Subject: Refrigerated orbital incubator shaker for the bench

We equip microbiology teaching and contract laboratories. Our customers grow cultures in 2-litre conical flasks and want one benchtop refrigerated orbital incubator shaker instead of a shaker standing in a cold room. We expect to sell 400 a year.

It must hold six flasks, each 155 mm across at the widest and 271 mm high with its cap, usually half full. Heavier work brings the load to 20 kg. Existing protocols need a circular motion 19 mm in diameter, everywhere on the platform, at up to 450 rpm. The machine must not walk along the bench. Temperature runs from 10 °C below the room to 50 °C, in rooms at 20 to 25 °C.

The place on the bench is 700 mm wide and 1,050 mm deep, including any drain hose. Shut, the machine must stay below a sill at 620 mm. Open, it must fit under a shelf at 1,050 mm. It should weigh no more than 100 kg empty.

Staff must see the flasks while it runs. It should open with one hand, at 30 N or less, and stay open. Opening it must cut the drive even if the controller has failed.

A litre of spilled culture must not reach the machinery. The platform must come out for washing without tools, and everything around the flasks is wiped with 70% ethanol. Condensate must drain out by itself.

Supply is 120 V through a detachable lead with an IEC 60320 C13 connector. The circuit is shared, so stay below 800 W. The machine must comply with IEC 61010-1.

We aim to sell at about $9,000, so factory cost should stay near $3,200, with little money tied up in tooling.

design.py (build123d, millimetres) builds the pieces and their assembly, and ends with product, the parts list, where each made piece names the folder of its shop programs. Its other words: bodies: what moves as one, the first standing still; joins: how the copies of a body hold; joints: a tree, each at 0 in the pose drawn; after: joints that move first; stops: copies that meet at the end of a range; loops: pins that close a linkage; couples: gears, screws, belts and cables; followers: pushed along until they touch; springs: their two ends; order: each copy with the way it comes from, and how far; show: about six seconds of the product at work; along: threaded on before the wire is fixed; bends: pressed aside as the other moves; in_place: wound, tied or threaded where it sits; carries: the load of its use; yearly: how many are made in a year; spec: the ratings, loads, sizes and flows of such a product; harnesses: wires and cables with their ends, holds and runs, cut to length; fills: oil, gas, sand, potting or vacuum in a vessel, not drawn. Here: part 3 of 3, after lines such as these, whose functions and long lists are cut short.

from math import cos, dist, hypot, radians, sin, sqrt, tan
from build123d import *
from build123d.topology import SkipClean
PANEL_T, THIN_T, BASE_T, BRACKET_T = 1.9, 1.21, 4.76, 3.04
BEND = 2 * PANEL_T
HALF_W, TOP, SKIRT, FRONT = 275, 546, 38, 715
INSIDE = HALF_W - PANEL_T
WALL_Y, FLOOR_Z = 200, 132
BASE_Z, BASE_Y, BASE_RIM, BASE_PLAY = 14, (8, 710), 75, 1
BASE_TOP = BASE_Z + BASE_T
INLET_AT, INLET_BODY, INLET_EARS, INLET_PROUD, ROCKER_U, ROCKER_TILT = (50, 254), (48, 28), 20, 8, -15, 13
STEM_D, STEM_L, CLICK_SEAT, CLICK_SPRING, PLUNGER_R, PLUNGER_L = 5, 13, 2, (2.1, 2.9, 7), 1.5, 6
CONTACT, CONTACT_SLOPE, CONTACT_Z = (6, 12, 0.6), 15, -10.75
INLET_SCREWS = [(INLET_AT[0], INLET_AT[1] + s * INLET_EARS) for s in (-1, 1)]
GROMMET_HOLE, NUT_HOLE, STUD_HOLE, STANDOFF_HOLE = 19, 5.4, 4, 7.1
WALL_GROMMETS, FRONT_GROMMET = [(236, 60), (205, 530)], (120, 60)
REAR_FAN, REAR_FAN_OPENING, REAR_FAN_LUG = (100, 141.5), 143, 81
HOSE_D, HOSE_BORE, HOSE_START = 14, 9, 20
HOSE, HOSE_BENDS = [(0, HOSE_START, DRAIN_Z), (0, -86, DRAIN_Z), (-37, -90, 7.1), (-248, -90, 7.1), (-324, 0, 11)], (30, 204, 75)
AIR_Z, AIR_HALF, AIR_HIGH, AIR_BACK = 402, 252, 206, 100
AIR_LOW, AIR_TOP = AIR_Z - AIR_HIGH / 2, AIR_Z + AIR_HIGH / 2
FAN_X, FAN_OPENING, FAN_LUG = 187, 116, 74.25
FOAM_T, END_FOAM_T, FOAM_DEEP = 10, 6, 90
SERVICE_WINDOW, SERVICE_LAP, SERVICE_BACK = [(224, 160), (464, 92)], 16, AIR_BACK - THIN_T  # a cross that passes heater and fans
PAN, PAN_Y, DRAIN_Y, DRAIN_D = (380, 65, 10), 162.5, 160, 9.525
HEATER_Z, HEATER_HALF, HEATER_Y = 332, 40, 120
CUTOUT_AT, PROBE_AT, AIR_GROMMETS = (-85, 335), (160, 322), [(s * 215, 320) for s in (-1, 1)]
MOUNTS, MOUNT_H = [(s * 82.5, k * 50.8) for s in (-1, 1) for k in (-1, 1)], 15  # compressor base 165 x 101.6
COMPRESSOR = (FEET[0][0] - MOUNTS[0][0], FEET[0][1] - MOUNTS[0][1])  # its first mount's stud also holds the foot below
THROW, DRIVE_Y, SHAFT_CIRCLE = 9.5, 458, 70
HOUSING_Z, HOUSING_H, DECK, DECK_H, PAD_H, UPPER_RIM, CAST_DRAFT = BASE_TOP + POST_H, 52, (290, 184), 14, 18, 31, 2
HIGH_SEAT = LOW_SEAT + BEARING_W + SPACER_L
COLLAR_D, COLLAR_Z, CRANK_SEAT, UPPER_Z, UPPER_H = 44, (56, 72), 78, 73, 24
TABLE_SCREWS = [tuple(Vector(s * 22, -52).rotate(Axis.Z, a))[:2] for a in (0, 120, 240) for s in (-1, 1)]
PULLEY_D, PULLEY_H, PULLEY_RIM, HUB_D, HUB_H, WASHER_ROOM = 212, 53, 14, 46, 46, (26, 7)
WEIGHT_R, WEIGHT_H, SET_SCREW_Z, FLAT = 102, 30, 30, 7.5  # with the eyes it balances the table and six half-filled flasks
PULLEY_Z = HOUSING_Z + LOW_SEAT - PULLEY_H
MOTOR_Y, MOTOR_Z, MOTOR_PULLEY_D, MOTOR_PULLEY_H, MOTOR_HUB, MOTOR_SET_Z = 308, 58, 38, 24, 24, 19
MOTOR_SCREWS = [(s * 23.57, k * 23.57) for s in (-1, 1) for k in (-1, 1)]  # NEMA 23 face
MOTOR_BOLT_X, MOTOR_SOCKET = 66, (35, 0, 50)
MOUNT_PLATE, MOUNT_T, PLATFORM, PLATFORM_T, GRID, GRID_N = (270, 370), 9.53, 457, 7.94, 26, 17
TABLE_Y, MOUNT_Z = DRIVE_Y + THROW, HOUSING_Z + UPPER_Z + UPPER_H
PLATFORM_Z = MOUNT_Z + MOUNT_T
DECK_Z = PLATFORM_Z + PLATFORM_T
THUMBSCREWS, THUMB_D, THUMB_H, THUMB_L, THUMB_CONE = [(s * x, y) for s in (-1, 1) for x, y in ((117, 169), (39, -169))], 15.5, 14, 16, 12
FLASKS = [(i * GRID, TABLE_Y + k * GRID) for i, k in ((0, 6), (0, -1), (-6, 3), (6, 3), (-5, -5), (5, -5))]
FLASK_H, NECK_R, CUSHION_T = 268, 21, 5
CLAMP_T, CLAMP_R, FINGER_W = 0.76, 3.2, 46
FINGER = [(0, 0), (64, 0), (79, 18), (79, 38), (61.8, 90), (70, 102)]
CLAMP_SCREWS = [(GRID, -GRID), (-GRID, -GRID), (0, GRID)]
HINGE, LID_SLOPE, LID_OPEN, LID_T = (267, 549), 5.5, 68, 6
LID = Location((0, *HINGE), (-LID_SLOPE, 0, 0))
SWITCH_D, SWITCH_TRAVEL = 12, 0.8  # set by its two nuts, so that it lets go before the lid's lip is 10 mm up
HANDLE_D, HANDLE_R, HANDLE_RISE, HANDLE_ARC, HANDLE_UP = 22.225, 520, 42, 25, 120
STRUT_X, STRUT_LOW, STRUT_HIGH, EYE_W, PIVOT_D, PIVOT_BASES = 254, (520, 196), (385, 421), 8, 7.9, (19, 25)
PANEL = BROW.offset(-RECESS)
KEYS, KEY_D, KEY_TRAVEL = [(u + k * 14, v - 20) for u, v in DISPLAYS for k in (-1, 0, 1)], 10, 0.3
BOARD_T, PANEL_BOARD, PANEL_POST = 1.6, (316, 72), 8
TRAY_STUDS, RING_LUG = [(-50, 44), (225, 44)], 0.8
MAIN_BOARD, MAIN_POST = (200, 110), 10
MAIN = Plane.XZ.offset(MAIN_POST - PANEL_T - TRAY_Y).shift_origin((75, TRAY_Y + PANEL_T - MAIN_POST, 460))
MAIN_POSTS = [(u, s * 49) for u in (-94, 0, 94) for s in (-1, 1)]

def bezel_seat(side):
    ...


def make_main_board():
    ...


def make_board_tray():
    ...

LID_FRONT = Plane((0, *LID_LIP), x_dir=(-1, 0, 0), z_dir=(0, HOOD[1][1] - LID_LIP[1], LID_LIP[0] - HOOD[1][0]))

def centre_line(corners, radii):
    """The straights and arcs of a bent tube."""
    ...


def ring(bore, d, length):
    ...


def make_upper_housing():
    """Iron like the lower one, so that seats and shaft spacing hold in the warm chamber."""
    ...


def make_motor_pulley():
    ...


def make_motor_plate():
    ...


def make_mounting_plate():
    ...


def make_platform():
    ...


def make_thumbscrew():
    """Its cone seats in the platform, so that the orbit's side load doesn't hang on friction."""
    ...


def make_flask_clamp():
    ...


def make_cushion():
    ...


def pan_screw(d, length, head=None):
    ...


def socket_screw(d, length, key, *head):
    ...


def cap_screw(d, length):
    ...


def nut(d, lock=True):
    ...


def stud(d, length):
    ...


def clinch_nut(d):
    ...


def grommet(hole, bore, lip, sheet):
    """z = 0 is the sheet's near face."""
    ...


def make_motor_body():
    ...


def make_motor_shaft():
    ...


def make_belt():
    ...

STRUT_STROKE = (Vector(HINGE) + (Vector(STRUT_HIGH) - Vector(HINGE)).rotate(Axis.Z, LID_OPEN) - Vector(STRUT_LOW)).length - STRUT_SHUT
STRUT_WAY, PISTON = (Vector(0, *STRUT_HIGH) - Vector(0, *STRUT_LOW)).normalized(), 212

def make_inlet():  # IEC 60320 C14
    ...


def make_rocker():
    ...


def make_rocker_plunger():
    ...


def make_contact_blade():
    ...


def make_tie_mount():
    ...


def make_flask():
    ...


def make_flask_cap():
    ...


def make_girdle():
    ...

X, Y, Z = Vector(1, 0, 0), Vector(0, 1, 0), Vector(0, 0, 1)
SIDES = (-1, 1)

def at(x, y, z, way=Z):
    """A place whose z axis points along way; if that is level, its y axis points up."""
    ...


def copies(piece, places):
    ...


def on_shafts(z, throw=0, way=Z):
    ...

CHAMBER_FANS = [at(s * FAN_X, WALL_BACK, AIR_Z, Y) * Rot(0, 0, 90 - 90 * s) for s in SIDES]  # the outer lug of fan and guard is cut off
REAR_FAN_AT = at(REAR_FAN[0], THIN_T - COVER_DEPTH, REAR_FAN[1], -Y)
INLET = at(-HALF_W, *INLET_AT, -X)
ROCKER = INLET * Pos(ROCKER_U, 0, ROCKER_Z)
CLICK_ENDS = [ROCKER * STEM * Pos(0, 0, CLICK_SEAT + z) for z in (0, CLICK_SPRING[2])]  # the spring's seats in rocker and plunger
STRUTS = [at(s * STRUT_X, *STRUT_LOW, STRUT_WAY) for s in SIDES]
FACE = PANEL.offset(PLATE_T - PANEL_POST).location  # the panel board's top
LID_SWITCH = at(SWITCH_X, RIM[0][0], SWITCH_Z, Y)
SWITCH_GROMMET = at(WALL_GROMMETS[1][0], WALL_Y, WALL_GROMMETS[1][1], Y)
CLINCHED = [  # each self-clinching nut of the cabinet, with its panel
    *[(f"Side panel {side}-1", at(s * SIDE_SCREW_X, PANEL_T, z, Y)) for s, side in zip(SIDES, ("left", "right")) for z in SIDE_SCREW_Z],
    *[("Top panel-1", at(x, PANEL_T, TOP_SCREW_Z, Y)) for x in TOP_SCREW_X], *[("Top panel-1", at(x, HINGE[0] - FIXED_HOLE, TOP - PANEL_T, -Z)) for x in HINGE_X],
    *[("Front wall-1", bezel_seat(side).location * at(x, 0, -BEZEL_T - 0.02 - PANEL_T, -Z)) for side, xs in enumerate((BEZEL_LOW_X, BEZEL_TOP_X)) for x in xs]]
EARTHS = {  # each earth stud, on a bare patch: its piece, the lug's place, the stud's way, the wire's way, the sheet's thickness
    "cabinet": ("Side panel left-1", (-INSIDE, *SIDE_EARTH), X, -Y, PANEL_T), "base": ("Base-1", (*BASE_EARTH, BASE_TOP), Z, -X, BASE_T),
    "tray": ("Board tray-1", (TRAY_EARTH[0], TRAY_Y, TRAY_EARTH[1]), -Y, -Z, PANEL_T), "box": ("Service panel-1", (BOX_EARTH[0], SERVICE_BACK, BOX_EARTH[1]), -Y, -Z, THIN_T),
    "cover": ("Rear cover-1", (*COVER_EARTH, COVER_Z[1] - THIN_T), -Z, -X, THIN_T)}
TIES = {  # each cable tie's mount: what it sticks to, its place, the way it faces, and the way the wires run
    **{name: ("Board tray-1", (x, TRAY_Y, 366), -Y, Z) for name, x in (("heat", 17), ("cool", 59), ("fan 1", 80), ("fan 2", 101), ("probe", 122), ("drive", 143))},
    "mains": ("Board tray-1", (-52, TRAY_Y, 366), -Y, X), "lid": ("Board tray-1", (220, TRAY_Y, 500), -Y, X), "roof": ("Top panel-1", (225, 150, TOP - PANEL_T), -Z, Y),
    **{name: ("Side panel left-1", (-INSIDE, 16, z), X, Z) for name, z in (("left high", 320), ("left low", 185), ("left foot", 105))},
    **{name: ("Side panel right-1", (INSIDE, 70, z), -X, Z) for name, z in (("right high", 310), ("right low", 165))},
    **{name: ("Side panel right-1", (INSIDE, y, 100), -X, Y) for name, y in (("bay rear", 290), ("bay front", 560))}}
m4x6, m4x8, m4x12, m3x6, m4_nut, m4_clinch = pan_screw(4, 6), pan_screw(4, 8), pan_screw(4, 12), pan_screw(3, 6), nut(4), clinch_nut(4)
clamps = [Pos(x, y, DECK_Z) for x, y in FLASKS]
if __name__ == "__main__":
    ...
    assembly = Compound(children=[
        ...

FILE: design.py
        at(0, DRIVE_Y + SHAFT_CIRCLE + FLAT + 12, PULLEY_Z + SET_SCREW_Z, Y) * socket_screw(8, 12, 4, (4, 0)),  # Pulley set screw-1
        Pos(0, MOTOR_Y) * make_motor_plate(),  # Motor plate-1
        *copies(cap_screw(6, 12), [Pos(s * MOTOR_BOLT_X, MOTOR_Y, BASE_TOP + BRACKET_T) for s in SIDES]),  # Motor plate bolt
        *copies(clinch_nut(6), [at(s * MOTOR_BOLT_X, MOTOR_Y, BASE_Z, -Z) for s in SIDES]),  # Motor plate nut
        Pos(0, MOTOR_Y, MOTOR_Z) * make_motor_body(),  # Motor-1
        Pos(0, MOTOR_Y, MOTOR_Z) * make_motor_shaft(),  # Motor shaft-1
        *copies(cap_screw(4, 16), [Pos(x, MOTOR_Y + y, MOTOR_Z + 5) for x, y in MOTOR_SCREWS]),  # Motor screw
        *copies(m4_nut, [at(x, MOTOR_Y + y, MOTOR_Z - BRACKET_T, -Z) for x, y in MOTOR_SCREWS]),  # Motor nut
        Pos(0, MOTOR_Y, PULLEY_Z) * make_motor_pulley(),  # Motor pulley-1
        at(0, MOTOR_Y + 11.5, PULLEY_Z + MOTOR_SET_Z, Y) * socket_screw(4, 8, 2, (2, 0)),  # Motor set screw-1
        Pos(0, MOTOR_Y, PULLEY_Z + PULLEY_RIM / 2) * make_belt(),  # Belt-1
        Pos(0, TABLE_Y, HOUSING_Z + UPPER_Z) * make_upper_housing(),  # Upper housing-1
        Pos(0, TABLE_Y, MOUNT_Z) * make_mounting_plate(),  # Mounting plate-1
        *copies(socket_screw(6, 20, 4, (3, -3.72), (6.72, 0)), [Pos(x, TABLE_Y + y, PLATFORM_Z - 0.28) for x, y in TABLE_SCREWS]),  # Mounting screw

        Pos(0, TABLE_Y, PLATFORM_Z) * make_platform(),  # Platform-1
        *copies(make_thumbscrew(), [Pos(x, TABLE_Y + y, DECK_Z) for x, y in THUMBSCREWS]),  # Thumbscrew
        *copies(make_flask_clamp(), clamps),  # Flask clamp
        *copies(pan_screw(5, 8), [c * Pos(x, y, CLAMP_T) for c in clamps for x, y in CLAMP_SCREWS]),  # Clamp screw
        *copies(make_cushion(), [c * Pos(0, 0, CLAMP_T) for c in clamps]),  # Cushion
        *copies(make_girdle(), [c * Pos(0, 0, FINGER[4][1] - 0.5) for c in clamps]),  # Girdle spring
        *copies(make_flask(), [c * Pos(0, 0, CLAMP_T + CUSHION_T) for c in clamps]),  # Flask
        *copies(make_flask_cap(), [c * Pos(0, 0, CLAMP_T + CUSHION_T + FLASK_H) for c in clamps]),  # Flask cap

        INLET * make_inlet(),  # Mains inlet-1
        ROCKER * make_rocker(),  # Mains rocker-1
        CLICK_ENDS[0] * ring(*CLICK_SPRING),  # Rocker spring-1
        CLICK_ENDS[1] * make_rocker_plunger(),  # Rocker plunger-1
        INLET * Pos(ROCKER_U, 0, CONTACT_Z) * make_contact_blade(),  # Contact blade-1
        *copies(m4x12, [at(-HALF_W - 3, y, z, -X) for y, z in INLET_SCREWS]),  # Inlet screw
        *copies(m4_nut, [at(-INSIDE, y, z, X) for y, z in INLET_SCREWS]),  # Inlet nut
        Location() * make_board_tray(),  # Board tray-1
        *copies(stud(4, 10), [at(x, y, TOP, -Z) for x, y in TRAY_STUDS]),  # Tray stud
        *copies(m4_nut, [at(x, y, TOP - BEND, -Z) for x, y in TRAY_STUDS]),  # Tray nut
        *copies(stud(4, 12), [at(*place, way) * Pos(0, 0, -t) for _, place, way, _, t in EARTHS.values()]),  # Earth stud
        *copies(ring(4.3, 8, 0.5), [at(*place, way) * Pos(0, 0, RING_LUG) for _, place, way, _, _ in EARTHS.values()]),  # Earth washer
        *copies(nut(4, lock=False), [at(*place, way) * Pos(0, 0, RING_LUG + 0.5) for _, place, way, _, _ in EARTHS.values()]),  # Earth nut
        *copies(ring(3, 4.2, MAIN_POST), [MAIN.location * Pos(u, v, -MAIN_POST) for u, v in MAIN_POSTS]),  # Main standoff
        MAIN.location * make_main_board(),  # Main board-1
        *copies(m3x6, [MAIN.location * Pos(u, v, BOARD_T) for u, v in MAIN_POSTS]),  # Main board screw
        *copies(grommet(GROMMET_HOLE, 14, 25, PANEL_T), [at(x, y, z, Y) for y, (x, z) in ((WALL_Y, WALL_GROMMETS[0]), (FRONT, FRONT_GROMMET))]),  # Wall grommet
        SWITCH_GROMMET * grommet(GROMMET_HOLE, 3, 25, PANEL_T),  # Switch grommet-1
        *copies(grommet(GROMMET_HOLE, 3, 25, THIN_T), [at(x, AIR_BACK, z, -Y) for x, z in AIR_GROMMETS]),  # Air box grommet
        *copies(make_tie_mount(), [Location(Plane(place, x_dir=run, z_dir=way)) for _, place, way, run in TIES.values()]),  # Tie mount
    ])


# ---------------------------------------------------------------- product

def each(name, *numbers):
    """Copies 1 to n of a piece, or first to last."""
    first, last = numbers if len(numbers) > 1 else (1, *numbers)
    return [f"{name}-{k}" for k in range(first, last + 1)]


def made(material, finish, *names, **more):
    return {name: {"folder": name.lower().replace(" ", "_"), "material": material, "finish": finish, **more} for name in names}


def standard(size, *names, finish="stainless steel", **more):
    return {name: {"bought": size, "finish": finish, **more} for name in names}


def unit(what, material, finish, grams, **more):
    return {"bought": what, "material": material, "finish": finish, "grams": grams, **more}


def thread(male, d, pitch, start, end, x=0):
    return {"male": male, "d": d, "pitch": pitch, "from": [x, 0, start], "to": [x, 0, end]}


def joined(names, other, how):
    return [[name, other, how] for name in names]


def paired(first, second, count, how):
    return [[a, b, how] for a, b in zip(each(first, count), each(second, count))]


def put(names, way=None, travel=30):
    step = {"put": [names] if isinstance(names, str) else names}
    return step if way is None else {**step, "from": way, "travel": travel}


def group(name, *steps):
    return {"group": name, "steps": steps}


def joint(name, kind, on, place, axis, **more):
    return {"name": name, "type": kind, "on": on, "moves": name, "at": place, "axis": axis, **more}


def bearing_set(first):
    return each("Bearing outer ring", first, first + 2) + each("Bearing inner ring", first, first + 2)


def turning_with(k):
    return [f"Bearing inner ring-{k + n}" for n in (0, 3, 6)] + [f"Shaft {part}-{k + n}" for part in ("washer", "screw") for n in (0, 3)] + [f"Bearing spacer-{k}", f"V-ring-{k}"]


def coil_steps(k):
    return [put(f"Fin pack-{k + 1}"), put(f"Coil end plate-{2 * k + 1}", X), put(f"Coil end plate-{2 * k + 2}", -X), put(each("Coil nut", 4 * k + 1, 4 * k + 4), Y * SIDES[k], 70),
            put(each("Hairpin", 3 * k + 1, 3 * k + 3), X, 260), put(each("Return bend", 2 * k + 1, 2 * k + 2), -X)]


def clinched(panel, *more):
    """A cabinet panel takes its nuts and studs before it is welded."""
    return group(panel[:-2].lower(), put(panel), *[put(f"Cabinet nut-{k}", Plane(place).z_dir) for k, (host, place) in enumerate(CLINCHED, 1) if host == panel], *more)


def earth_steps(name):
    k, way = list(EARTHS).index(name) + 1, EARTHS[name][2]
    return [put(f"Earth stud-{k}", -way), put(f"Earth washer-{k}", way), put(f"Earth nut-{k}", way)]


def coil_joins(k):  # press: the tubes are expanded in fins and end plates; solder: torch brazing
    tubes = each("Hairpin", 3 * k + 1, 3 * k + 3)
    return [*joined(tubes, f"Fin pack-{k + 1}", "press"), *[j for n in (1, 2) for j in joined(tubes, f"Coil end plate-{2 * k + n}", "press") + joined(tubes[n - 1:n + 1], f"Return bend-{2 * k + n}", "solder")]]


def act(name, moves, grip, place, by, *curve):
    return {"act": name, "joint": moves, "from": curve[0][0], "to": curve[-1][0], "grip": grip, "at": place, "hold": "Base-1", "by": by, "curve": curve, "source": "worked"}


def socket(ref, **more):
    return {"board": "Main board-1", "ref": ref, **more}


def covered(cover, *via):
    return {"via": via, "cover": cover}


def end(copy, by, place, out, **more):
    return {"on": copy, "by": by, "at": place, "out": out, **more}


def ties(*names, **more):
    return {name: {"tie": MOUNT_OF[name], "at": Vector(place) + way * 8, "along": run, **more} for name, (_, place, way, run) in TIES.items() if name in names}


def pair(nets, first, second, *kinds, amps):
    return [[net, f"{first}.{pin}", f"{second}.{pin}", kind, amps] for pin, (net, kind) in enumerate(zip(nets, kinds), 1)]


def fan_harness(k, ref, drop, tapes):
    """From the board, taped along the air box's back at tapes, and through a grommet to a chamber fan."""
    s, (x, z) = SIDES[k - 1], AIR_GROMMETS[k - 1]
    taped = {f"tape {n}": {"by": "tape", "on": "Rear insulation-1", "at": (u, AIR_BACK - FOAM_T - 1.6, AIR_LOW), "along": X} for n, u in enumerate(tapes, 1)}
    return {"name": f"Chamber fan {k}", "after": "Air box screw-1",
            "ends": {"plug": socket(ref, fitted_in_place=True, after="Suction wrap-1"), "fan": end(f"Chamber fan-{k}", "lead", (s * (FAN_X + 31), 180, AIR_Z - 53.2), (s * 0.5, 0, -0.87))},
            "holds": {**ties(f"fan {k}", after="Suction wrap-1"), **taped, "seal": {"by": f"Air box grommet-{k}", "at": (x, AIR_BACK + 1, z), "along": Y}},
            "runs": [["plug", 60, f"fan {k}", drop, *[q for tape in taped for q in (107, tape)][1:], 75, "seal", 100, "fan"]],
            "wires": pair(("+24V", "GND"), "plug", "fan", "AWG24 red", "AWG24 black", amps=0.13)}


MOUNT_OF = dict(zip(TIES, each("Tie mount", len(TIES))))
LIVE, NEUTRAL, EARTH, TERMINAL_Y = "AWG18 black", "AWG18 white", "AWG18 green-yellow", SERVICE_BACK - 14
WHITE, BLACK, STAINLESS = "#dedbd4 paint", "black plastic", "stainless steel 304"
HARD_CLINCH = "hardened stainless steel A286"  # the grade of self-clinching fasteners for stainless sheet

GAS_SPRING, MOTOR, HINGE_UNIT = f"gas spring 15/6, stroke {STRUT_STROKE + 4:.0f}, 50 N", "brushless DC motor NEMA 23 with driver, 24 V 45 W 3000 rpm", "piano hinge 500 x 54 x 1.5"
AC_FAN, DC_FAN = "axial fan 172 x 150 x 51, 115 V 26 W, double insulated", "axial fan 120 x 25, round frame, holes on a 105 square, 24 V 3 W"
INLET_UNIT = "mains inlet C14 with rocker switch and fuse 10 A, operating force 5 N (spring: wire 0.4, free length 9.5, 2 N/mm)"
DOOR_SWITCH, TACT = "snap-action plunger switch, M12x1 bush, pretravel 0.4, spring return, 24 V 1 A", "tact switch 6 x 6 with round cap, 2.6 N"
GRIP = (LID_FRONT.location * Pos(0, HANDLE_UP, HANDLE_RISE)).position
LID_UP, UNSCREWED, PLATFORM_LIFT = {"lid": LID_OPEN}, 360 * 8.5, 60
KEY_TOPS = [(FACE * Pos(u, v, PANEL_POST)).position for u, v in KEYS]

product = {
    "name": "Benchtop refrigerated orbital incubator shaker",
    "yearly": 400,
    "pieces": {
        **made("mild steel S235", "black paint", "Base"),
        **made("steel DC01", WHITE, "Side panel left", "Side panel right", "Top panel", "Back wall", "Front wall", "Chamber floor", "Rear cover"),
        **made("galvanised steel DX51D", "zinc steel", "Board tray", "Fan shroud", "Motor plate"),
        **made(STAINLESS, "stainless steel", "Drive cover", "Air box", "Service panel", "Drip pan", "Drain tube", "Coil end plate", "Striker", "Lid pivot", "Cabinet pivot"),
        **made("stainless steel 303", "stainless steel", "Thumbscrew", threads=[thread(True, 6, 1, -6, -THUMB_L)]),
        **made("stainless spring steel 301", "stainless steel", "Flask clamp", flexible=True),
        **made("ABS", "#a6cdf0 plastic", "Bezel"),
        **made("PET", "clear", "Panel film", flexible=True),
        **made("PC", "clear", "Lid hood", "Lid cheek"),
        **made("aluminium 6063-T6", "aluminium", "Handle"),
        **made("aluminium 5052-H32", "#7fa3dc paint", "Panel plate"),
        **made("aluminium 1050-H14", "aluminium", "Fin pack"),
        **made("aluminium 6061-T6", "aluminium", "Platform", "Motor pulley"),
        **made("aluminium 6061-T6", "aluminium", "Mounting plate", threads=[{"male": False, "d": 6, "pitch": 1, "from": [x, y, MOUNT_T], "to": [x, y, 0]} for x, y in THUMBSCREWS]),
        **made("copper", "copper", "Hairpin", set=True),
        **made("copper", "copper", "Return bend", "Outlet elbow", "Inlet elbow", "Suction line", "Discharge line", "Liquid line", "Capillary"),
        **made("foam", "black foam", "Tower seal", "Sill seal", "Hinge seal", "Rear insulation", "Roof insulation", "Floor insulation", "End insulation"),  # the seals are a soft EPDM foam that the lid's weight squeezes
        **made("foam", "black foam", "Hatch gasket", "Cover insulation", "Chamber insulation", "Wall insulation", "Service insulation", "Shroud seal"),  # closed-cell EPDM
        **made("foam", "light grey foam", "Lip seal", "Cushion"),
        **made("cast iron", "dark grey paint", "Lower housing", "Upper housing", "Drive pulley"),
        **made("alloy steel 42CrMo4", "blackened steel", "Drive shaft", "Idler shaft"),
        **made("free-cutting steel 11SMnPb30", "zinc steel", "Post", "Bearing spacer"),
        **made("FR4", "green", "Main board", "Panel board"),
        **standard("ISO7045 M3x6", "Panel board screw", "Main board screw"),
        **standard("ISO7045 M4x6", "Hatch screw", "Hinge screw", "Coil screw", "Service screw"),
        **standard("ISO7045 M4x8", "Air box screw", "Shroud screw", "Drier screw"),
        **standard("ISO7045 M4x12", "Inlet screw"),
        **standard("ISO7045 M4x14", "Fan screw", "Handle screw"),
        **standard("ISO7045 M4x20", "Lid screw"),
        **standard("ISO7045 M5x8", "Side screw", "Clamp screw"),
        **standard("ISO7045 M5x14", "Pivot screw"),
        **standard("ISO4762 M4x16", "Motor screw"),
        **standard("ISO4762 M6x12", "Motor plate bolt"),
        **standard("ISO4762 M8x90", "Housing bolt"),
        **standard("ISO7380 M8x16", "Shaft screw"),
        **standard("ISO10642 M4x8", "Bezel screw"),
        **standard("ISO10642 M6x20", "Mounting screw"),
        **standard("ISO4026 M8x12", "Pulley set screw"),
        **standard("ISO4026 M4x8", "Motor set screw"),
        **standard("ISO4032 M4", "Earth nut"),
        **standard("ISO10511 M4", "Guard nut", "Lid nut", "Fan nut", "Tray nut", "Motor nut", "Inlet nut"),
        **standard("ISO7040 M6", "Foot nut", "Mount nut"),
        **standard("ISO7040 M8", "Housing nut"),
        **standard("ISO4035 M10x1", "Heater nut"),
        **standard("CLINCH M4", "Cabinet nut"),
        **standard("CLINCH M4", "Air box nut", "Coil nut", material=HARD_CLINCH),
        **standard("CLINCH M6", "Motor plate nut"),
        **standard("CLINCH M6", "Probe nut", material=HARD_CLINCH),
        **standard("STANDOFF M3x8", "Panel standoff"),
        **standard("STANDOFF M3x10", "Main standoff"),
        **standard("STANDOFF M4x10", "Hatch standoff"),
        **standard("STUD M4x10", "Tray stud", finish=WHITE),
        **standard("STUD M4x12", "Earth stud", material=HARD_CLINCH),
        **standard("STUD M6x15", "Foot stud"),
        **standard("DIN6799 6", "Pivot clip"),
        **standard("BEARING 6203", "Bearing outer ring", "Bearing inner ring", finish="steel"),  # sealed (2RS) with C3 play; balls and seals are left out
        "Cover screw": unit("truss head screw M4x8, cross recess", STAINLESS, "stainless steel", 1.7, threads=[thread(True, 4, 0.7, 0, -8)]),
        "Guard screw": unit("truss head screw M4x14, cross recess", STAINLESS, "stainless steel", 2, threads=[thread(True, 4, 0.7, 0, -14)]),
        "Shaft washer": unit("washer DIN 9021 M8", "steel", "zinc steel", 6),
        "Lid washer": unit("washer DIN 9021 M4", STAINLESS, "stainless steel", 0.8),
        "Pivot washer": unit("mudguard washer 5.3 x 20 x 1.5", STAINLESS, "stainless steel", 3.5),
        "Pivot sleeve": unit("plain spacer 5.3 x 10 x 6", STAINLESS, "stainless steel", 2.7),
        "Side shim": unit("slotted shim washer 5.5 x 20 x 1", STAINLESS, "stainless steel", 2),
        "Switch nut": unit("panel nut M12x1, 14 across flats", "brass", "chrome", 1, threads=[thread(False, SWITCH_D, 1, 0, 2)]),
        "Earth washer": unit("toothed lock washer DIN 6798 A 4.3", "spring steel", "zinc steel", 0.1),
        "Circlip": unit("internal circlip DIN 472 40 x 1.75", "spring steel", "blackened steel", 5, flexible=True),
        "Foot": unit("rubber machine foot 62 x 14 with a moulded-in washer for M6", "rubber", "black rubber", 45),
        "V-ring": unit("V-ring VA-45", "rubber", "black rubber", 4),
        "Compressor mount": unit("rubber bobbin mount 20 x 15, two studs M6x15", "rubber", "black rubber", 18, threads=[thread(True, 6, 1, 0, -15), thread(True, 6, 1, MOUNT_H, MOUNT_H + 15)]),
        "Compressor": unit("hermetic compressor R134a 115 V 130 W with start relay and overload switch", "steel", "black paint", 6500),
        "Filter drier": unit("spun copper filter drier 19 x 90", "copper", "copper", 35),
        "Drier clip": unit("cushioned P-clip 19 x 12 for M4", STAINLESS, "stainless steel", 8),
        "Access valve": unit("refrigeration access valve 1/4 SAE with core, cap and copper tail", "brass", "brass", 22),
        "Suction wrap": unit("foam insulating tape", "foam", "black foam", 16),
        "Inlet wrap": unit("foam insulating tape", "foam", "black foam", 3),
        "Condenser fan": unit(AC_FAN, "PBT-GF30", BLACK, 600),
        "Condenser fan rotor": unit(AC_FAN, "PBT-GF30", BLACK, 250),
        "Chamber fan": unit(DC_FAN, "PBT-GF30", BLACK, 110),
        "Chamber fan rotor": unit(DC_FAN, "PBT-GF30", BLACK, 60),
        "Rear guard": unit("wire fan guard 172 x 150", "steel", "chrome", 55),
        "Chamber guard": unit("wire fan guard 120", STAINLESS, "chrome", 35),
        "Wall grommet": unit("snap grommet 19 x 14 for 2 mm sheet", "PA6", BLACK, 1),
        "Switch grommet": unit("sealing grommet 19 x 3 for 2 mm sheet", "rubber", "black rubber", 2),
        "Air box grommet": unit("sealing grommet 19 x 3 for 1.2 mm sheet", "rubber", "black rubber", 2),
        "Tie mount": unit("self-adhesive cable tie mount 19 x 19", "PA6", "white plastic", 1),
        "Hose bushing": unit("snap bushing for a 25.4 hole", "PA6", BLACK, 2),
        "Drain hose": unit("silicone hose 14 x 9", "silicone", "#dfe3e6 plastic", 60, flexible=True, tube=HOSE_D),
        "Hose clip": unit("spring band hose clip 14", "stainless spring steel 301", "stainless steel", 3, flexible=True),
        "Heater": unit("tubular heater 120 V 400 W with M10x1 bushes", STAINLESS, "stainless steel", 190, threads=[thread(True, 10, 1, 0, 11, s * HEATER_HALF) for s in SIDES]),
        "Thermal cut-out": unit("thermal cut-out thermostat 85 C, 250 V 10 A, M4 stud", "aluminium", BLACK, 8, threads=[thread(True, 4, 0.7, 0, -6)]),
        "Temperature probe": unit("Pt1000 temperature sensor, M6", STAINLESS, "stainless steel", 15, threads=[thread(True, 6, 1, 0, -8)]),
        "Motor": unit(MOTOR, "steel", "black paint", 850),
        "Motor shaft": unit(MOTOR, "steel", "steel", 27),
        "Belt": unit("V-belt section Y 6 x 4, 865 long", "rubber", "black rubber", 20),
        "Fixed hinge leaf": unit(HINGE_UNIT, STAINLESS, "stainless steel", 190),
        "Lid hinge leaf": unit(HINGE_UNIT, STAINLESS, "stainless steel", 220),
        "Gas spring rod": unit(GAS_SPRING, "steel", "blackened steel", 55),
        "Gas spring tube": unit(GAS_SPRING, "steel", "black paint", 100),
        "Lid switch": unit(DOOR_SWITCH, "PA6", BLACK, 6, threads=[thread(True, SWITCH_D, 1, -8, 3)]),
        "Lid switch plunger": unit(DOOR_SWITCH, "acetal (POM)", "white plastic", 1),
        "Mains inlet": unit(INLET_UNIT, "PA6 V0", BLACK, 35),
        "Mains rocker": unit(INLET_UNIT, "PA6 V0", BLACK, 2),
        "Rocker plunger": unit(INLET_UNIT, "PA6 V0", "white plastic", 0.04),
        "Contact blade": unit(INLET_UNIT, "brass C260", "silver", 0.4),  # greased under the plunger
        "Rocker spring": unit(INLET_UNIT, "spring steel", "steel", 0.08),
        "LED display": unit("LED display, 3 digits 14.2 high, green, low current, common cathode", "PBT-GF30", BLACK, 6),
        "Key switch": unit(TACT, "PA6", BLACK, 0.3),
        "Key": unit(TACT, "ABS", "#8fb3e6 plastic", 0.2),
        "Girdle spring": unit("garter spring in a silicone sleeve, 5 x 380 free length", "silicone", "#5f78c8 plastic", 16),  # the material is the sleeve's; the coil in it is stainless
        "Flask": unit("conical flask 2 L with screw neck", "PC", "clear", 260, prop=True, threads=[thread(True, 2 * NECK_R, 4, FLASK_H - 18, FLASK_H)]),
        "Flask cap": unit("screw cap 42 for a conical flask", "PP", "white plastic", 14, prop=True, threads=[thread(False, 2 * NECK_R, 4, -23, 0)]),
    },
    "bodies": {
        "frame": ["Base-1"],
        "lid": ["Lid hood-1", "Lid hinge leaf-1", "Striker-1", "Handle-1", "Lip seal-1", "Pivot clip-2", "Pivot clip-4", *each("Lid cheek", 2), *each("Lid screw", 5), *each("Lid nut", 5),
                *each("Handle screw", 4), *each("Lid washer", 9), *each("Lid pivot", 2), *each("Pivot sleeve", 2), *each("Pivot washer", 2), *each("Pivot screw", 2)],
        **{f"strut {part} {k}": [f"Gas spring {part}-{k}"] for part in ("rod", "tube") for k in (1, 2)},
        "plunger": ["Lid switch plunger-1"],
        "motor": ["Motor shaft-1", "Motor pulley-1", "Motor set screw-1"],
        "orbit": ["Drive shaft-1", "Drive pulley-1", "Pulley set screw-1", *turning_with(1)],
        **{f"idler {k}": [f"Idler shaft-{k}", *turning_with(k + 1)] for k in (1, 2)},
        "table": ["Upper housing-1", "Mounting plate-1", *each("Mounting screw", 6), *each("Bearing outer ring", 7, 9), *each("Circlip", 7, 9)],
        "platform": ["Platform-1", *each("Flask clamp", 6), *each("Clamp screw", 18), *each("Cushion", 6), *each("Girdle spring", 6)],
        **{f"thumbscrew {k}": [f"Thumbscrew-{k}"] for k in (1, 2, 3, 4)},
        **{f"flask {k}": [f"Flask-{k}", f"Flask cap-{k}"] for k in range(1, 7)},
        "condenser fan": ["Condenser fan rotor-1"],
        **{f"chamber fan {k}": [f"Chamber fan rotor-{k}"] for k in (1, 2)},
        "rocker": ["Mains rocker-1", "Rocker spring-1"],
        "rocker plunger": ["Rocker plunger-1"],
        **{f"key {k}": [key] for k, key in enumerate(each("Key", len(KEYS)), 1)},
    },
    "joins": [
        *[j for side in ("left", "right") for j in joined(["Top panel-1", "Back wall-1", "Front wall-1", "Chamber floor-1"], f"Side panel {side}-1", "weld")],  # spot welds; silicone caulks the chamber's seams and the air box's corners
        *joined(["Back wall-1", "Front wall-1"], "Chamber floor-1", "weld"),
        ["Cabinet pivot-1", "Side panel left-1", "weld"], ["Cabinet pivot-2", "Side panel right-1", "weld"],  # TIG fillets
        *joined(["Air box-1", "Drain tube-1"], "Drip pan-1", "weld"),  # TIG
        *coil_joins(0), *coil_joins(1),
        *[[a, b, "solder"] for chain in (["Hairpin-3", "Outlet elbow-1", "Suction line-1", "Compressor-1", "Discharge line-1", "Hairpin-4"],
                                         ["Hairpin-6", "Liquid line-1", "Filter drier-1", "Capillary-1", "Inlet elbow-1", "Hairpin-1"]) for a, b in zip(chain, chain[1:])],  # torch brazing
        ["Access valve-1", "Compressor-1", "solder"], ["Capillary-1", "Suction line-1", "solder"], ["Drier clip-1", "Filter drier-1", "clamp"],
        ["Suction wrap-1", "Suction line-1", "glue"], ["Inlet wrap-1", "Inlet elbow-1", "glue"], *joined(each("Shroud seal", 2), "Fan shroud-1", "glue"),
        *joined(["Hatch gasket-1", "Chamber insulation-1"], "Chamber floor-1", "glue"), ["Cover insulation-1", "Drive cover-1", "glue"], ["Wall insulation-1", "Back wall-1", "glue"],
        ["Service insulation-1", "Service panel-1", "glue"], ["Air box nut-17", "Service panel-1", "press"], *joined(each("Hatch standoff", 10), "Chamber floor-1", "press"),
        *joined(["Rear insulation-1", "Roof insulation-1", "Floor insulation-1", *each("End insulation", 2)], "Air box-1", "glue"),
        *joined([*each("Air box nut", 16), "Probe nut-1"], "Air box-1", "press"),
        *joined(each("Tray stud", 2), "Top panel-1", "press"),
        *joined(each("Main standoff", 6), "Board tray-1", "press"), *joined(each("Foot stud", 3) + each("Motor plate nut", 2), "Base-1", "press"),
        *[[f"Cabinet nut-{k}", host, "press"] for k, (host, _) in enumerate(CLINCHED, 1)], *[[f"Earth stud-{k}", host, "press"] for k, (host, *_) in enumerate(EARTHS.values(), 1)],
        *[[name, f"Coil end plate-{k}", "press"] for name, k in zip(each("Coil nut", 8), (2, 2, 1, 1, 4, 4, 3, 3))],
        *joined(each("Panel standoff", 6), "Panel plate-1", "press"),
        *joined(["Bezel-1", "Panel film-1"], "Panel plate-1", "glue"),  # adhesive transfer tape
        *joined(each("LED display", 3) + each("Key switch", 9), "Panel board-1", "solder"),
        *joined([*each("Lid cheek", 2), "Lip seal-1"], "Lid hood-1", "glue"),
        *joined(["Tower seal-1", "Sill seal-1"], "Side panel left-1", "glue"), *joined(["Tower seal-2", "Sill seal-2"], "Side panel right-1", "glue"),
        ["Hinge seal-1", "Top panel-1", "glue"], ["Hose bushing-1", "Rear cover-1", "snap"],
        *joined(["Wall grommet-1", "Switch grommet-1"], "Back wall-1", "snap"), ["Wall grommet-2", "Front wall-1", "snap"], *joined(each("Air box grommet", 2), "Air box-1", "snap"),
        *[[mount, host, "glue"] for mount, (host, *_) in zip(MOUNT_OF.values(), TIES.values())],
        *joined(["Hose clip-1", "Drain tube-1"], "Drain hose-1", "clamp"),
        *joined(each("Bearing outer ring", 6), "Lower housing-1", "press"), *joined(each("Bearing outer ring", 7, 9), "Upper housing-1", "press"),
        *[j for k, shaft in enumerate(["Drive shaft-1", *each("Idler shaft", 2)], 1)
          for j in joined([f"V-ring-{k}"], shaft, "press") + joined([f"Shaft screw-{k}", f"Shaft screw-{k + 3}"], shaft, "glue")],  # the V-rings are stretched on; glue on a screw is removable thread locker
        ["Pulley set screw-1", "Drive pulley-1", "glue"], ["Motor set screw-1", "Motor pulley-1", "glue"],
        *joined(each("Mounting screw", 6), "Upper housing-1", "glue"), *paired("Motor plate bolt", "Motor plate nut", 2, "glue"), *paired("Pivot screw", "Lid pivot", 2, "glue"),
        *paired("Cushion", "Flask clamp", 6, "glue"), *paired("Girdle spring", "Flask clamp", 6, "clamp"),  # the girdle's own pull keeps it in the fingers' necks
    ],
    "joints": [
        joint("lid", "hinge", "frame", [0, *HINGE], X, range=[0, LID_OPEN]),
        *[joint(f"strut rod {k}", "hinge", "frame", place.position, X) for k, place in enumerate(STRUTS, 1)],
        *[joint(f"strut tube {k}", "slide", f"strut rod {k}", place.position, STRUT_WAY, range=[0, STRUT_STROKE]) for k, place in enumerate(STRUTS, 1)],
        joint("plunger", "slide", "frame", LID_SWITCH.position, Y, range=[0, SWITCH_TRAVEL]),
        joint("motor", "hinge", "frame", [0, MOTOR_Y, MOTOR_Z], Z),
        *[joint(name, "hinge", "frame", place.position, Z) for name, place in zip(("orbit", "idler 1", "idler 2"), on_shafts(HIGH_SEAT))],
        joint("table", "hinge", "orbit", on_shafts(CRANK_SEAT, THROW)[0].position, Z),
        *[joint(f"thumbscrew {k}", "screw", "table", [x, TABLE_Y + y, DECK_Z], Z, pitch=1, range=[0, UNSCREWED], comes_out=True, after=LID_UP) for k, (x, y) in enumerate(THUMBSCREWS, 1)],
        joint("platform", "slide", "table", [0, TABLE_Y, DECK_Z], Z, range=[0, PLATFORM_LIFT], comes_out=True, holds_by="hand", after={**LID_UP, **{f"thumbscrew {k}": UNSCREWED for k in (1, 2, 3, 4)}}),  # once lifted it is drawn out forward
        *[joint(f"flask {k}", "slide", "platform", [x, y, DECK_Z], Z, range=[0, 105], comes_out=True, after=LID_UP, holds_by=[f"Flask clamp-{k}", f"Flask-{k}"]) for k, (x, y) in enumerate(FLASKS, 1)],
        joint("condenser fan", "hinge", "frame", REAR_FAN_AT.position, Y),
        *[joint(f"chamber fan {k}", "hinge", "frame", place.position, Y) for k, place in enumerate(CHAMBER_FANS, 1)],
        joint("rocker", "hinge", "frame", ROCKER.position, Y, range=[0, ROCKER_TILT], holds_by=["Rocker plunger-1", "Contact blade-1"]),
        joint("rocker plunger", "slide", "rocker", CLICK_ENDS[1].position, -Plane(CLICK_ENDS[1]).z_dir, range=[0, 0.5]),
        *[joint(f"key {k}", "slide", "frame", top, -PANEL.z_dir, range=[0, KEY_TRAVEL]) for k, top in enumerate(KEY_TOPS, 1)],
    ],
    "stops": [{"joint": "lid", "at": 0, "between": ["Lid cheek-1", "Sill seal-1"]}, {"joint": "lid", "at": LID_OPEN, "between": ["Gas spring rod-1", "Gas spring tube-1"]},
              *[{"joint": "rocker", "at": angle, "between": ["Mains rocker-1", "Mains inlet-1"]} for angle in (0, ROCKER_TILT)]],
    "loops": [*[{"between": [f"strut tube {k}", "lid"], "at": [s * STRUT_X, *STRUT_HIGH], "axis": X} for k, s in enumerate(SIDES, 1)],
              *[{"between": ["table", f"idler {k}"], "at": on_shafts(CRANK_SEAT, THROW)[k].position, "axis": Z} for k in (1, 2)]],
    "springs": [*[{"copy": f"Gas spring rod-{k}", "from": ["frame", [s * STRUT_X, *STRUT_LOW]], "to": ["lid", [s * STRUT_X, *STRUT_HIGH]]} for k, s in enumerate(SIDES, 1)],
                {"copy": "Rocker spring-1", "from": ["rocker", CLICK_ENDS[0].position], "to": ["rocker plunger", CLICK_ENDS[1].position]}],
    "couples": [{"follows": "orbit", "drive": "motor", "between": ["Drive pulley-1", "Motor pulley-1"], "belt": "Belt-1"}],
    "followers": [{"joint": "plunger", "between": ["Lid switch plunger-1", "Striker-1"], "toward": 1},
                  {"joint": "rocker plunger", "between": ["Rocker plunger-1", "Contact blade-1"], "toward": -1}],
    "bends": [[f"{spring}-{k}", f"Flask-{k}"] for spring in ("Flask clamp", "Girdle spring") for k in range(1, 7)],
    "order": [
        group("condenser", *coil_steps(1), put(["Discharge line-1", "Liquid line-1"], -X), put("Filter drier-1", -Y, 130), put("Drier clip-1", -Y, 60), put(each("Shroud seal", 2), -Y)),
        put("Base-1"), put(each("Foot stud", 3), Z), put(each("Motor plate nut", 2), -Z), *earth_steps("base"), put(each("Compressor mount", 4), Z),
        put(each("Foot", 4), -Z), put(each("Foot nut", 4) + each("Mount nut", 5, 7), -Z), put("Compressor-1", Z, 60), put(each("Mount nut", 4), Z, 170),
        put("Fan shroud-1", Z), put(each("Shroud screw", 2), Z),
        {"put": ["@condenser"], "path": [[12, 0, 0], [0, 0, 250]]}, put(each("Coil screw", 5, 8), -Y), put("Drier screw-1", Z), put("Access valve-1", -Y),
        group("motor", put("Motor plate-1"), put(["Motor-1", "Motor shaft-1"], Z, 50), put(each("Motor screw", 4), Z, 80), put(each("Motor nut", 4), -Z, 50), put("Motor pulley-1", -Z, 50), put("Motor set screw-1", Y, 40)),
        put("@motor", Z, 80), put(each("Motor plate bolt", 2), Z),
        group("drive", put("Lower housing-1"), put(each("Circlip", 3), -Z), put(each("Circlip", 4, 6), Z), put(bearing_set(4), Z), put(["Drive shaft-1", *each("Idler shaft", 2)], Z, 110),
              put(each("Bearing spacer", 3), -Z, 80), put(bearing_set(1), -Z, 65), put("Drive pulley-1", -Z, 60), put(each("Shaft washer", 3), -Z, 10), put(each("Shaft screw", 3), -Z), put("Pulley set screw-1", Y, 100)),
        put(each("Post", 4), Z), put("@drive", Z, 120), put(each("Housing bolt", 4), Z, 100), put(each("Housing nut", 4), -Z),
        {"put": ["Belt-1"], "in_place": "wound"},  # the endless belt is slipped on from under both pulleys, then the motor is slid back
        group("evaporator", *coil_steps(0), put(["Outlet elbow-1", "Inlet elbow-1"], -X)),
        group("air box", put("Air box-1"), put(each("Air box nut", 8), -Y), put([*each("Air box nut", 9, 16), "Probe nut-1"], Y, 110), put("Drip pan-1", Y, 90), put("Drain tube-1", -Z), put("Temperature probe-1", -Y, 70),
              put("End insulation-1", -X), put("End insulation-2", X), put("Roof insulation-1", Z), put("Floor insulation-1", -Y, 100), put(each("Air box grommet", 2), -Y), put("Rear insulation-1", -Y)),
        group("service panel", put("Service panel-1"), put("Air box nut-17", Y), *earth_steps("box"), put("Heater-1", Y), put(each("Heater nut", 2), -Y), put("Thermal cut-out-1", -Y), put("Service insulation-1", -Y)),
        group("tray", put("Board tray-1"), put(each("Main standoff", 6), Y), *earth_steps("tray"), put("Main board-1", -Y), put(each("Main board screw", 6), -Y)),
        clinched("Chamber floor-1", put(each("Hatch standoff", 10), -Z)), clinched("Front wall-1"), clinched("Side panel left-1", *earth_steps("cabinet")), clinched("Side panel right-1"), clinched("Top panel-1", put(each("Tray stud", 2), Z)),
        group("cabinet", put("@chamber floor"), put("Back wall-1", -Y), put("@front wall", Y), put("@side panel left", -X), put("@side panel right", X), put("@top panel", Z, 40),
              put("Cabinet pivot-1", X), put("Cabinet pivot-2", -X), {"put": [*each("Wall grommet", 2), "Switch grommet-1"], "path": [[0, 25, 0], [0, 0, -80], [0, 100, 0]]},
              {"put": [MOUNT_OF["roof"]], "path": [[0, 0, -40], [0, -180, 0]]}, put(each("Chamber fan", 2) + each("Chamber fan rotor", 2), -Y, 220), put(each("Chamber guard", 2), Y), put(each("Fan screw", 6), Y), put(each("Fan nut", 6), -Y),
              put("@evaporator", -Y, 220), put(each("Coil screw", 4), Y), put("@air box", -Y, 220), {"put": each("Air box screw", 8), "path": [[0, 25, 0], [0, 0, -20], [0, 100, 0]]},
              put("@service panel", -Y, 130), put(each("Service screw", 8), -Y), put("Chamber insulation-1", -Z, 130), put("Wall insulation-1", -Z, 280),
              {"put": ["@tray"], "path": [[0, 0, -25], [0, -90, 0]]}, {"put": each("Tray nut", 2), "path": [[0, 0, -22], [0, -70, 0]]},
              put(["Mains inlet-1", "Mains rocker-1", "Rocker spring-1", "Rocker plunger-1", "Contact blade-1"], -X),
              put(each("Inlet screw", 2), -X), put(each("Inlet nut", 2), X), put(["Lid switch-1", "Lid switch plunger-1"], Y, 40),
              put("Switch nut-1", Y), {"put": ["Switch nut-2"], "path": [[0, -28, 0], [0, 0, -30], [0, 100, 0]]},
              *[put(MOUNT_OF[name], way, 10) for name, (_, _, way, _) in TIES.items() if name != "roof"]),
        put("@cabinet", Z, 260), put(each("Side shim", 4), -Z, 45), put(each("Side screw", 2), -X), put(each("Side screw", 3, 4), X),
        put("Suction line-1", -Y, 60), put("Capillary-1", -Y, 60), *[{"put": [wrap], "in_place": "wound"} for wrap in ("Inlet wrap-1", "Suction wrap-1")],  # then the circuit is evacuated and charged with R134a
        group("panel board", put("Panel board-1"), put(each("LED display", 3), PANEL.z_dir), put(each("Key switch", 9) + each("Key", 9), PANEL.z_dir)),
        group("panel plate", put("Panel plate-1"), put(each("Panel standoff", 6), PANEL.z_dir)),
        group("bezel", put("Bezel-1"), put("@panel plate", PANEL.z_dir), put("Panel film-1", PANEL.z_dir), put("@panel board", -PANEL.z_dir, 90), put(each("Panel board screw", 6), -PANEL.z_dir)),
        put("@bezel", Y, 60), put(each("Bezel screw", 2), bezel_seat(0).z_dir, 12), put(each("Bezel screw", 3, 5), bezel_seat(1).z_dir),
        put(["Gas spring rod-1", "Gas spring tube-1"], X, 12), put(["Gas spring rod-2", "Gas spring tube-2"], -X, 12), put("Lid pivot-1", -X), put("Lid pivot-2", X),
        put(each("Pivot clip", 2), -Y), put(each("Pivot clip", 3, 4), Y),
        group("drive cover", put("Drive cover-1"), put("Cover insulation-1", -Z)),
        put("Hatch gasket-1", Z, 60), put("@drive cover", Z, 60), {"put": each("Hatch screw", 10), "path": [[0, 0, 70], [0, 100, 0]]}, put(each("V-ring", 3), Z),
        group("upper housing", put("Upper housing-1"), put(bearing_set(7), -Z), put(each("Circlip", 7, 9), -Z)),
        put("@upper housing", Z), put(each("Shaft washer", 4, 6), Z), put(each("Shaft screw", 4, 6), Z), put("Mounting plate-1", Z), put(each("Mounting screw", 6), Z),
        put("Platform-1", Z, 80), put(each("Thumbscrew", 4), Z), put(each("Flask clamp", 6), Z), put(each("Clamp screw", 18), Z), put(each("Cushion", 6), Z, 110),
        {"put": each("Girdle spring", 6), "in_place": "opened"}, put(each("Flask", 6), Z, 110), put(each("Flask cap", 6), Z),
        put(each("Tower seal", 2) + ["Hinge seal-1"], Y), put(each("Sill seal", 2), Z),
        group("lid", put("Lid hood-1"), put("Lid cheek-1", -X), put("Lid cheek-2", X), put("Lip seal-1", -Z), put("Handle-1", LID_FRONT.z_dir), put(each("Lid washer", 6, 9), -LID_FRONT.z_dir), put(each("Handle screw", 4), -LID_FRONT.z_dir),
              put(["Lid hinge leaf-1", "Fixed hinge leaf-1"], -Z), put(each("Lid washer", 5), Plane(LID).z_dir),
              put(each("Lid screw", 5), Plane(LID).z_dir), put("Striker-1", -Plane(LID).z_dir), put(each("Lid nut", 5), -Plane(LID).z_dir)),
        put("@lid", Z, 380), put(each("Hinge screw", 5), Z),
        *[put(f"Pivot {part}-{k}", X * s) for k, s in enumerate(SIDES, 1) for part in ("sleeve", "washer", "screw")],
        put("Drain hose-1", -Y, 40), put("Hose clip-1", -X),  # the hose is then fed through the cover's bushing
        group("rear cover", put("Rear cover-1"), *earth_steps("cover"), put("Hose bushing-1", -Y), put(["Condenser fan-1", "Condenser fan rotor-1"], Y, 60), put("Rear guard-1", -Y), put(each("Guard screw", 2), -Y), put(each("Guard nut", 2), Y, 60)),
        put("@rear cover", -Y, 20), put(each("Cover screw", 10), -Y),
    ],
    "harnesses": [
        {"name": "Mains", "after": "Suction wrap-1",
         "ends": {"in": socket("J1", keyed="black housing"), "relay": socket("J3", keyed="blue housing"), "inlet": end("Mains inlet-1", "spade 6.3", (24 - HALF_W, *INLET_AT), X, row=Y, pitch=10),
                  "compressor": end("Compressor-1", "spade 6.3", (COMPRESSOR[0] - 52, COMPRESSOR[1] - 80, 102), -Y, row=X, pitch=10),
                  **{name: end(f"Earth stud-{k}", "ring M4", place, out, row=way) for k, (name, (_, place, way, out, _)) in enumerate(EARTHS.items(), 1)}},
         "holds": ties("mains", "left high", "left low", "left foot"),
         "runs": [["in", 95, "mains"], ["relay", 130, "mains"], covered("sleeve", "mains", 260, (-170, 45, 385), "left high", 138, "left low", 130, "compressor"), ["left high", 95, "inlet"],
                  ["left high", 60, "cabinet"], ["left low", 82, "left foot"], covered("sleeve", "left foot", 135, (-255, 20, 70), "base"), ["mains", 70, "tray"], ["mains", 100, "box", 280, "cover"]],
         "wires": [*pair(("L", "N"), "in", "inlet", LIVE, NEUTRAL, amps=6), *pair(("COOL", "N"), "relay", "compressor", LIVE, NEUTRAL, amps=1.8),
                   *[["PE", a, b, EARTH] for chain in (["inlet.3", "cabinet.1", "tray.1", "box.1", "cover.1"], ["inlet.3", "base.1", "compressor.3"]) for a, b in zip(chain, chain[1:])]]},
        {"name": "Heater", "after": "Suction wrap-1",
         "ends": {"relay": socket("J2", keyed="red housing"), "cut-out": end("Thermal cut-out-1", "spade 4.8", (CUTOUT_AT[0], TERMINAL_Y, CUTOUT_AT[1]), -Y, row=Z, pitch=8),
                  **{name: end("Heater-1", "spade 6.3", (s * HEATER_HALF, TERMINAL_Y, HEATER_Z), -Y) for name, s in (("left", -1), ("right", 1))}},
         "holds": {**ties("heat"), "fork": {"at": (-20, 40, 322), "along": X}},
         "runs": [["relay", 75, "heat", 65, "fork", 85, "cut-out"], ["fork", 45, "left"], ["heat", 60, "right"]],
         "wires": [["HEAT", "relay.1", "cut-out.1", LIVE, 3.4], ["ELEMENT", "cut-out.2", "left.1", LIVE, 3.4], ["N", "relay.2", "right.1", NEUTRAL, 3.4]]},
        fan_harness(1, "J5", 105, (40, -65, -170)),
        fan_harness(2, "J6", 120, (170,)),
        {"name": "Probe", "after": "Suction wrap-1",
         "ends": {"plug": socket("J7"), "sensor": end("Temperature probe-1", "lead", (PROBE_AT[0], AIR_BACK - 14, PROBE_AT[1]), -Y)},
         "holds": ties("probe"), "runs": [["plug", 60, "probe", 85, "sensor"]], "wires": pair(("RTD", "GND"), "plug", "sensor", "AWG26 red", "AWG26 white", amps=0.001)},
        {"name": "Drive and panel", "after": "Suction wrap-1",
         "ends": {"speed": socket("J8"), "link": socket("J9"), "panel": {"board": "Panel board-1", "ref": "J1", "fitted_in_place": True},
                  "motor": end("Motor-1", "JST XH 4", Vector(0, MOTOR_Y, MOTOR_Z) + MOTOR_SOCKET, X, row=Y, fitted_in_place=True)},
         "holds": ties("drive", "right high", "right low", "bay rear", "bay front"),
         "runs": [["speed", 60, "drive"], ["link", 60, "drive"], covered("braid", "drive", 160, "right high", 148, "right low", 305, (236, 175, 60), (236, 220, 60), "bay rear", 260, (150, 330, 108), "motor"),
                  covered("twisted", "bay rear", 275, "bay front", 350, (235, 625, 95), (120, 695, 60), (120, 725, 60), "panel")],
         "wires": [*pair(("MOTOR", "GND", "SPEED", "TACH"), "speed", "motor", "AWG22 red", "AWG22 black", "AWG22 blue", "AWG22 yellow", amps=2.4), *pair(("+3V3", "GND"), "link", "panel", "AWG24 orange", "AWG24 black", amps=0.15),
                   ["TX>RX", "link.3", "panel.4", "AWG24 white"], ["RX>TX", "link.4", "panel.3", "AWG24 grey"]]},
        {"name": "Lid switch", "after": "Suction wrap-1",
         "ends": {"plug": socket("J10", fitted_in_place=True), "switch": end("Lid switch-1", "lead", LID_SWITCH.position - Y * 24, -Y)},
         "holds": {**ties("lid", "roof"), "seal": {"by": "Switch grommet-1", "at": SWITCH_GROMMET.position - Y, "along": Y}},
         "runs": [["plug", 85, "lid", 150, (258, 62, 515), "roof", 60, "seal", 44, "switch"]],
         "wires": pair(("LID", "GND"), "plug", "switch", "AWG24 brown", "AWG24 black", amps=0.02)},
        {"name": "Condenser fan", "after": "Hose clip-1",
         "ends": {"relay": socket("J4", keyed="blue housing"), "fan": end("Condenser fan-1", "spade 2.8", (REAR_FAN[0] - 37.5, -25, REAR_FAN[1] + 65), (-0.5, 0, 0.87), row=Y, pitch=8)},
         "holds": ties("cool"), "runs": [["relay", 75, "cool"], covered("sleeve", "cool", 215, "fan")],
         "wires": pair(("COOL", "N"), "relay", "fan", "AWG20 black", "AWG20 white", amps=0.3)},
    ],
    "show": [{"move": {"lid": LID_OPEN}, "seconds": 1.2}, {"move": {"lid": 0}, "seconds": 1},
             {"move": {"rocker": ROCKER_TILT}, "seconds": 0.2}, {"light": True, "seconds": 0.2}, {"move": {"key 3": KEY_TRAVEL}, "seconds": 0.15}, {"move": {"key 3": 0}, "seconds": 0.15},
             {"move": {"motor": -8640, "condenser fan": 2880, "chamber fan 1": 2880, "chamber fan 2": 2880}, "seconds": 3, "steady": True}],
    "carries": [{"on": ["Platform-1"], "newtons": 223}],
    "fills": [{"in": "Compressor-1", "of": "refrigerant R134a", "litres": 0.08}],  # the charge, as liquid
    "spec": {
        "size": [None, None, 559], "volts": 120, "watts": 700, "rpm": 500, "range_c": [5, 60], "hot": {"Heater-1": 280},
        "wetted": each("Flask", 6) + each("Flask cap", 6), "meets": ["water", "ethanol"],
        "work": [{"drive": "motor", "by": "motor", "out": "orbit", "newtons": 600, "rated": 143}],
        "loads": [{"in": "Discharge line-1", "bar": 16}],
        "flows": [{"of": "water", "in": [0, DRAIN_Y, AIR_LOW], "out": centre_line(HOSE, HOSE_BENDS)[-1] @ 0.95, "bar": 0.005, "bore": 7}],
        "acts": [
            act("door", "lid", "Handle-1", GRIP, each("Gas spring rod", 2), (0, 17), (20, 0), (40, -8), (LID_OPEN, -12)),
            act("undo a thumbscrew", "thumbscrew 1", "Thumbscrew-1", Vector(THUMBSCREWS[0]) + (0, TABLE_Y, DECK_Z + THUMB_H / 2), [["Thumbscrew-1", "Platform-1"]], (0, 400), (30, 15), (UNSCREWED, 10)),
            act("lift", "platform", "Platform-1", (PLATFORM / 2, TABLE_Y + 180, DECK_Z - PLATFORM_T / 2), [], (0, 68), (PLATFORM_LIFT, 68)),
            act("spring clamp", "flask 1", "Flask-1", (*FLASKS[0], DECK_Z + FLASK_H - 25), [["Flask clamp-1", "Flask-1"], "the coil inside the girdle's sleeve"], (105, 0), (88, 30), (65, 15), (50, 0), (25, -8), (0, 0)),
            act("shut the lid", "lid", "Handle-1", GRIP, each("Gas spring rod", 2), (LID_OPEN, 12), (40, 8), (20, 0), (0, -17)),
            act("switch on", "rocker", "Mains rocker-1", (INLET * Pos(ROCKER_U, 7, INLET_PROUD + 2)).position, ["Rocker spring-1", ["Rocker plunger-1", "Contact blade-1"]],
                (0, 5), (3.5, 4.7), (ROCKER_TILT / 2, 1.2), (9.5, -1.9), (ROCKER_TILT, -2)),
            act("key press", "key 3", "Key-3", KEY_TOPS[2], ["the switch's snap dome"], (0, 0.5), (0.15, 2.6), (0.25, 1.3), (KEY_TRAVEL, 2.6)),
        ],
    },
}
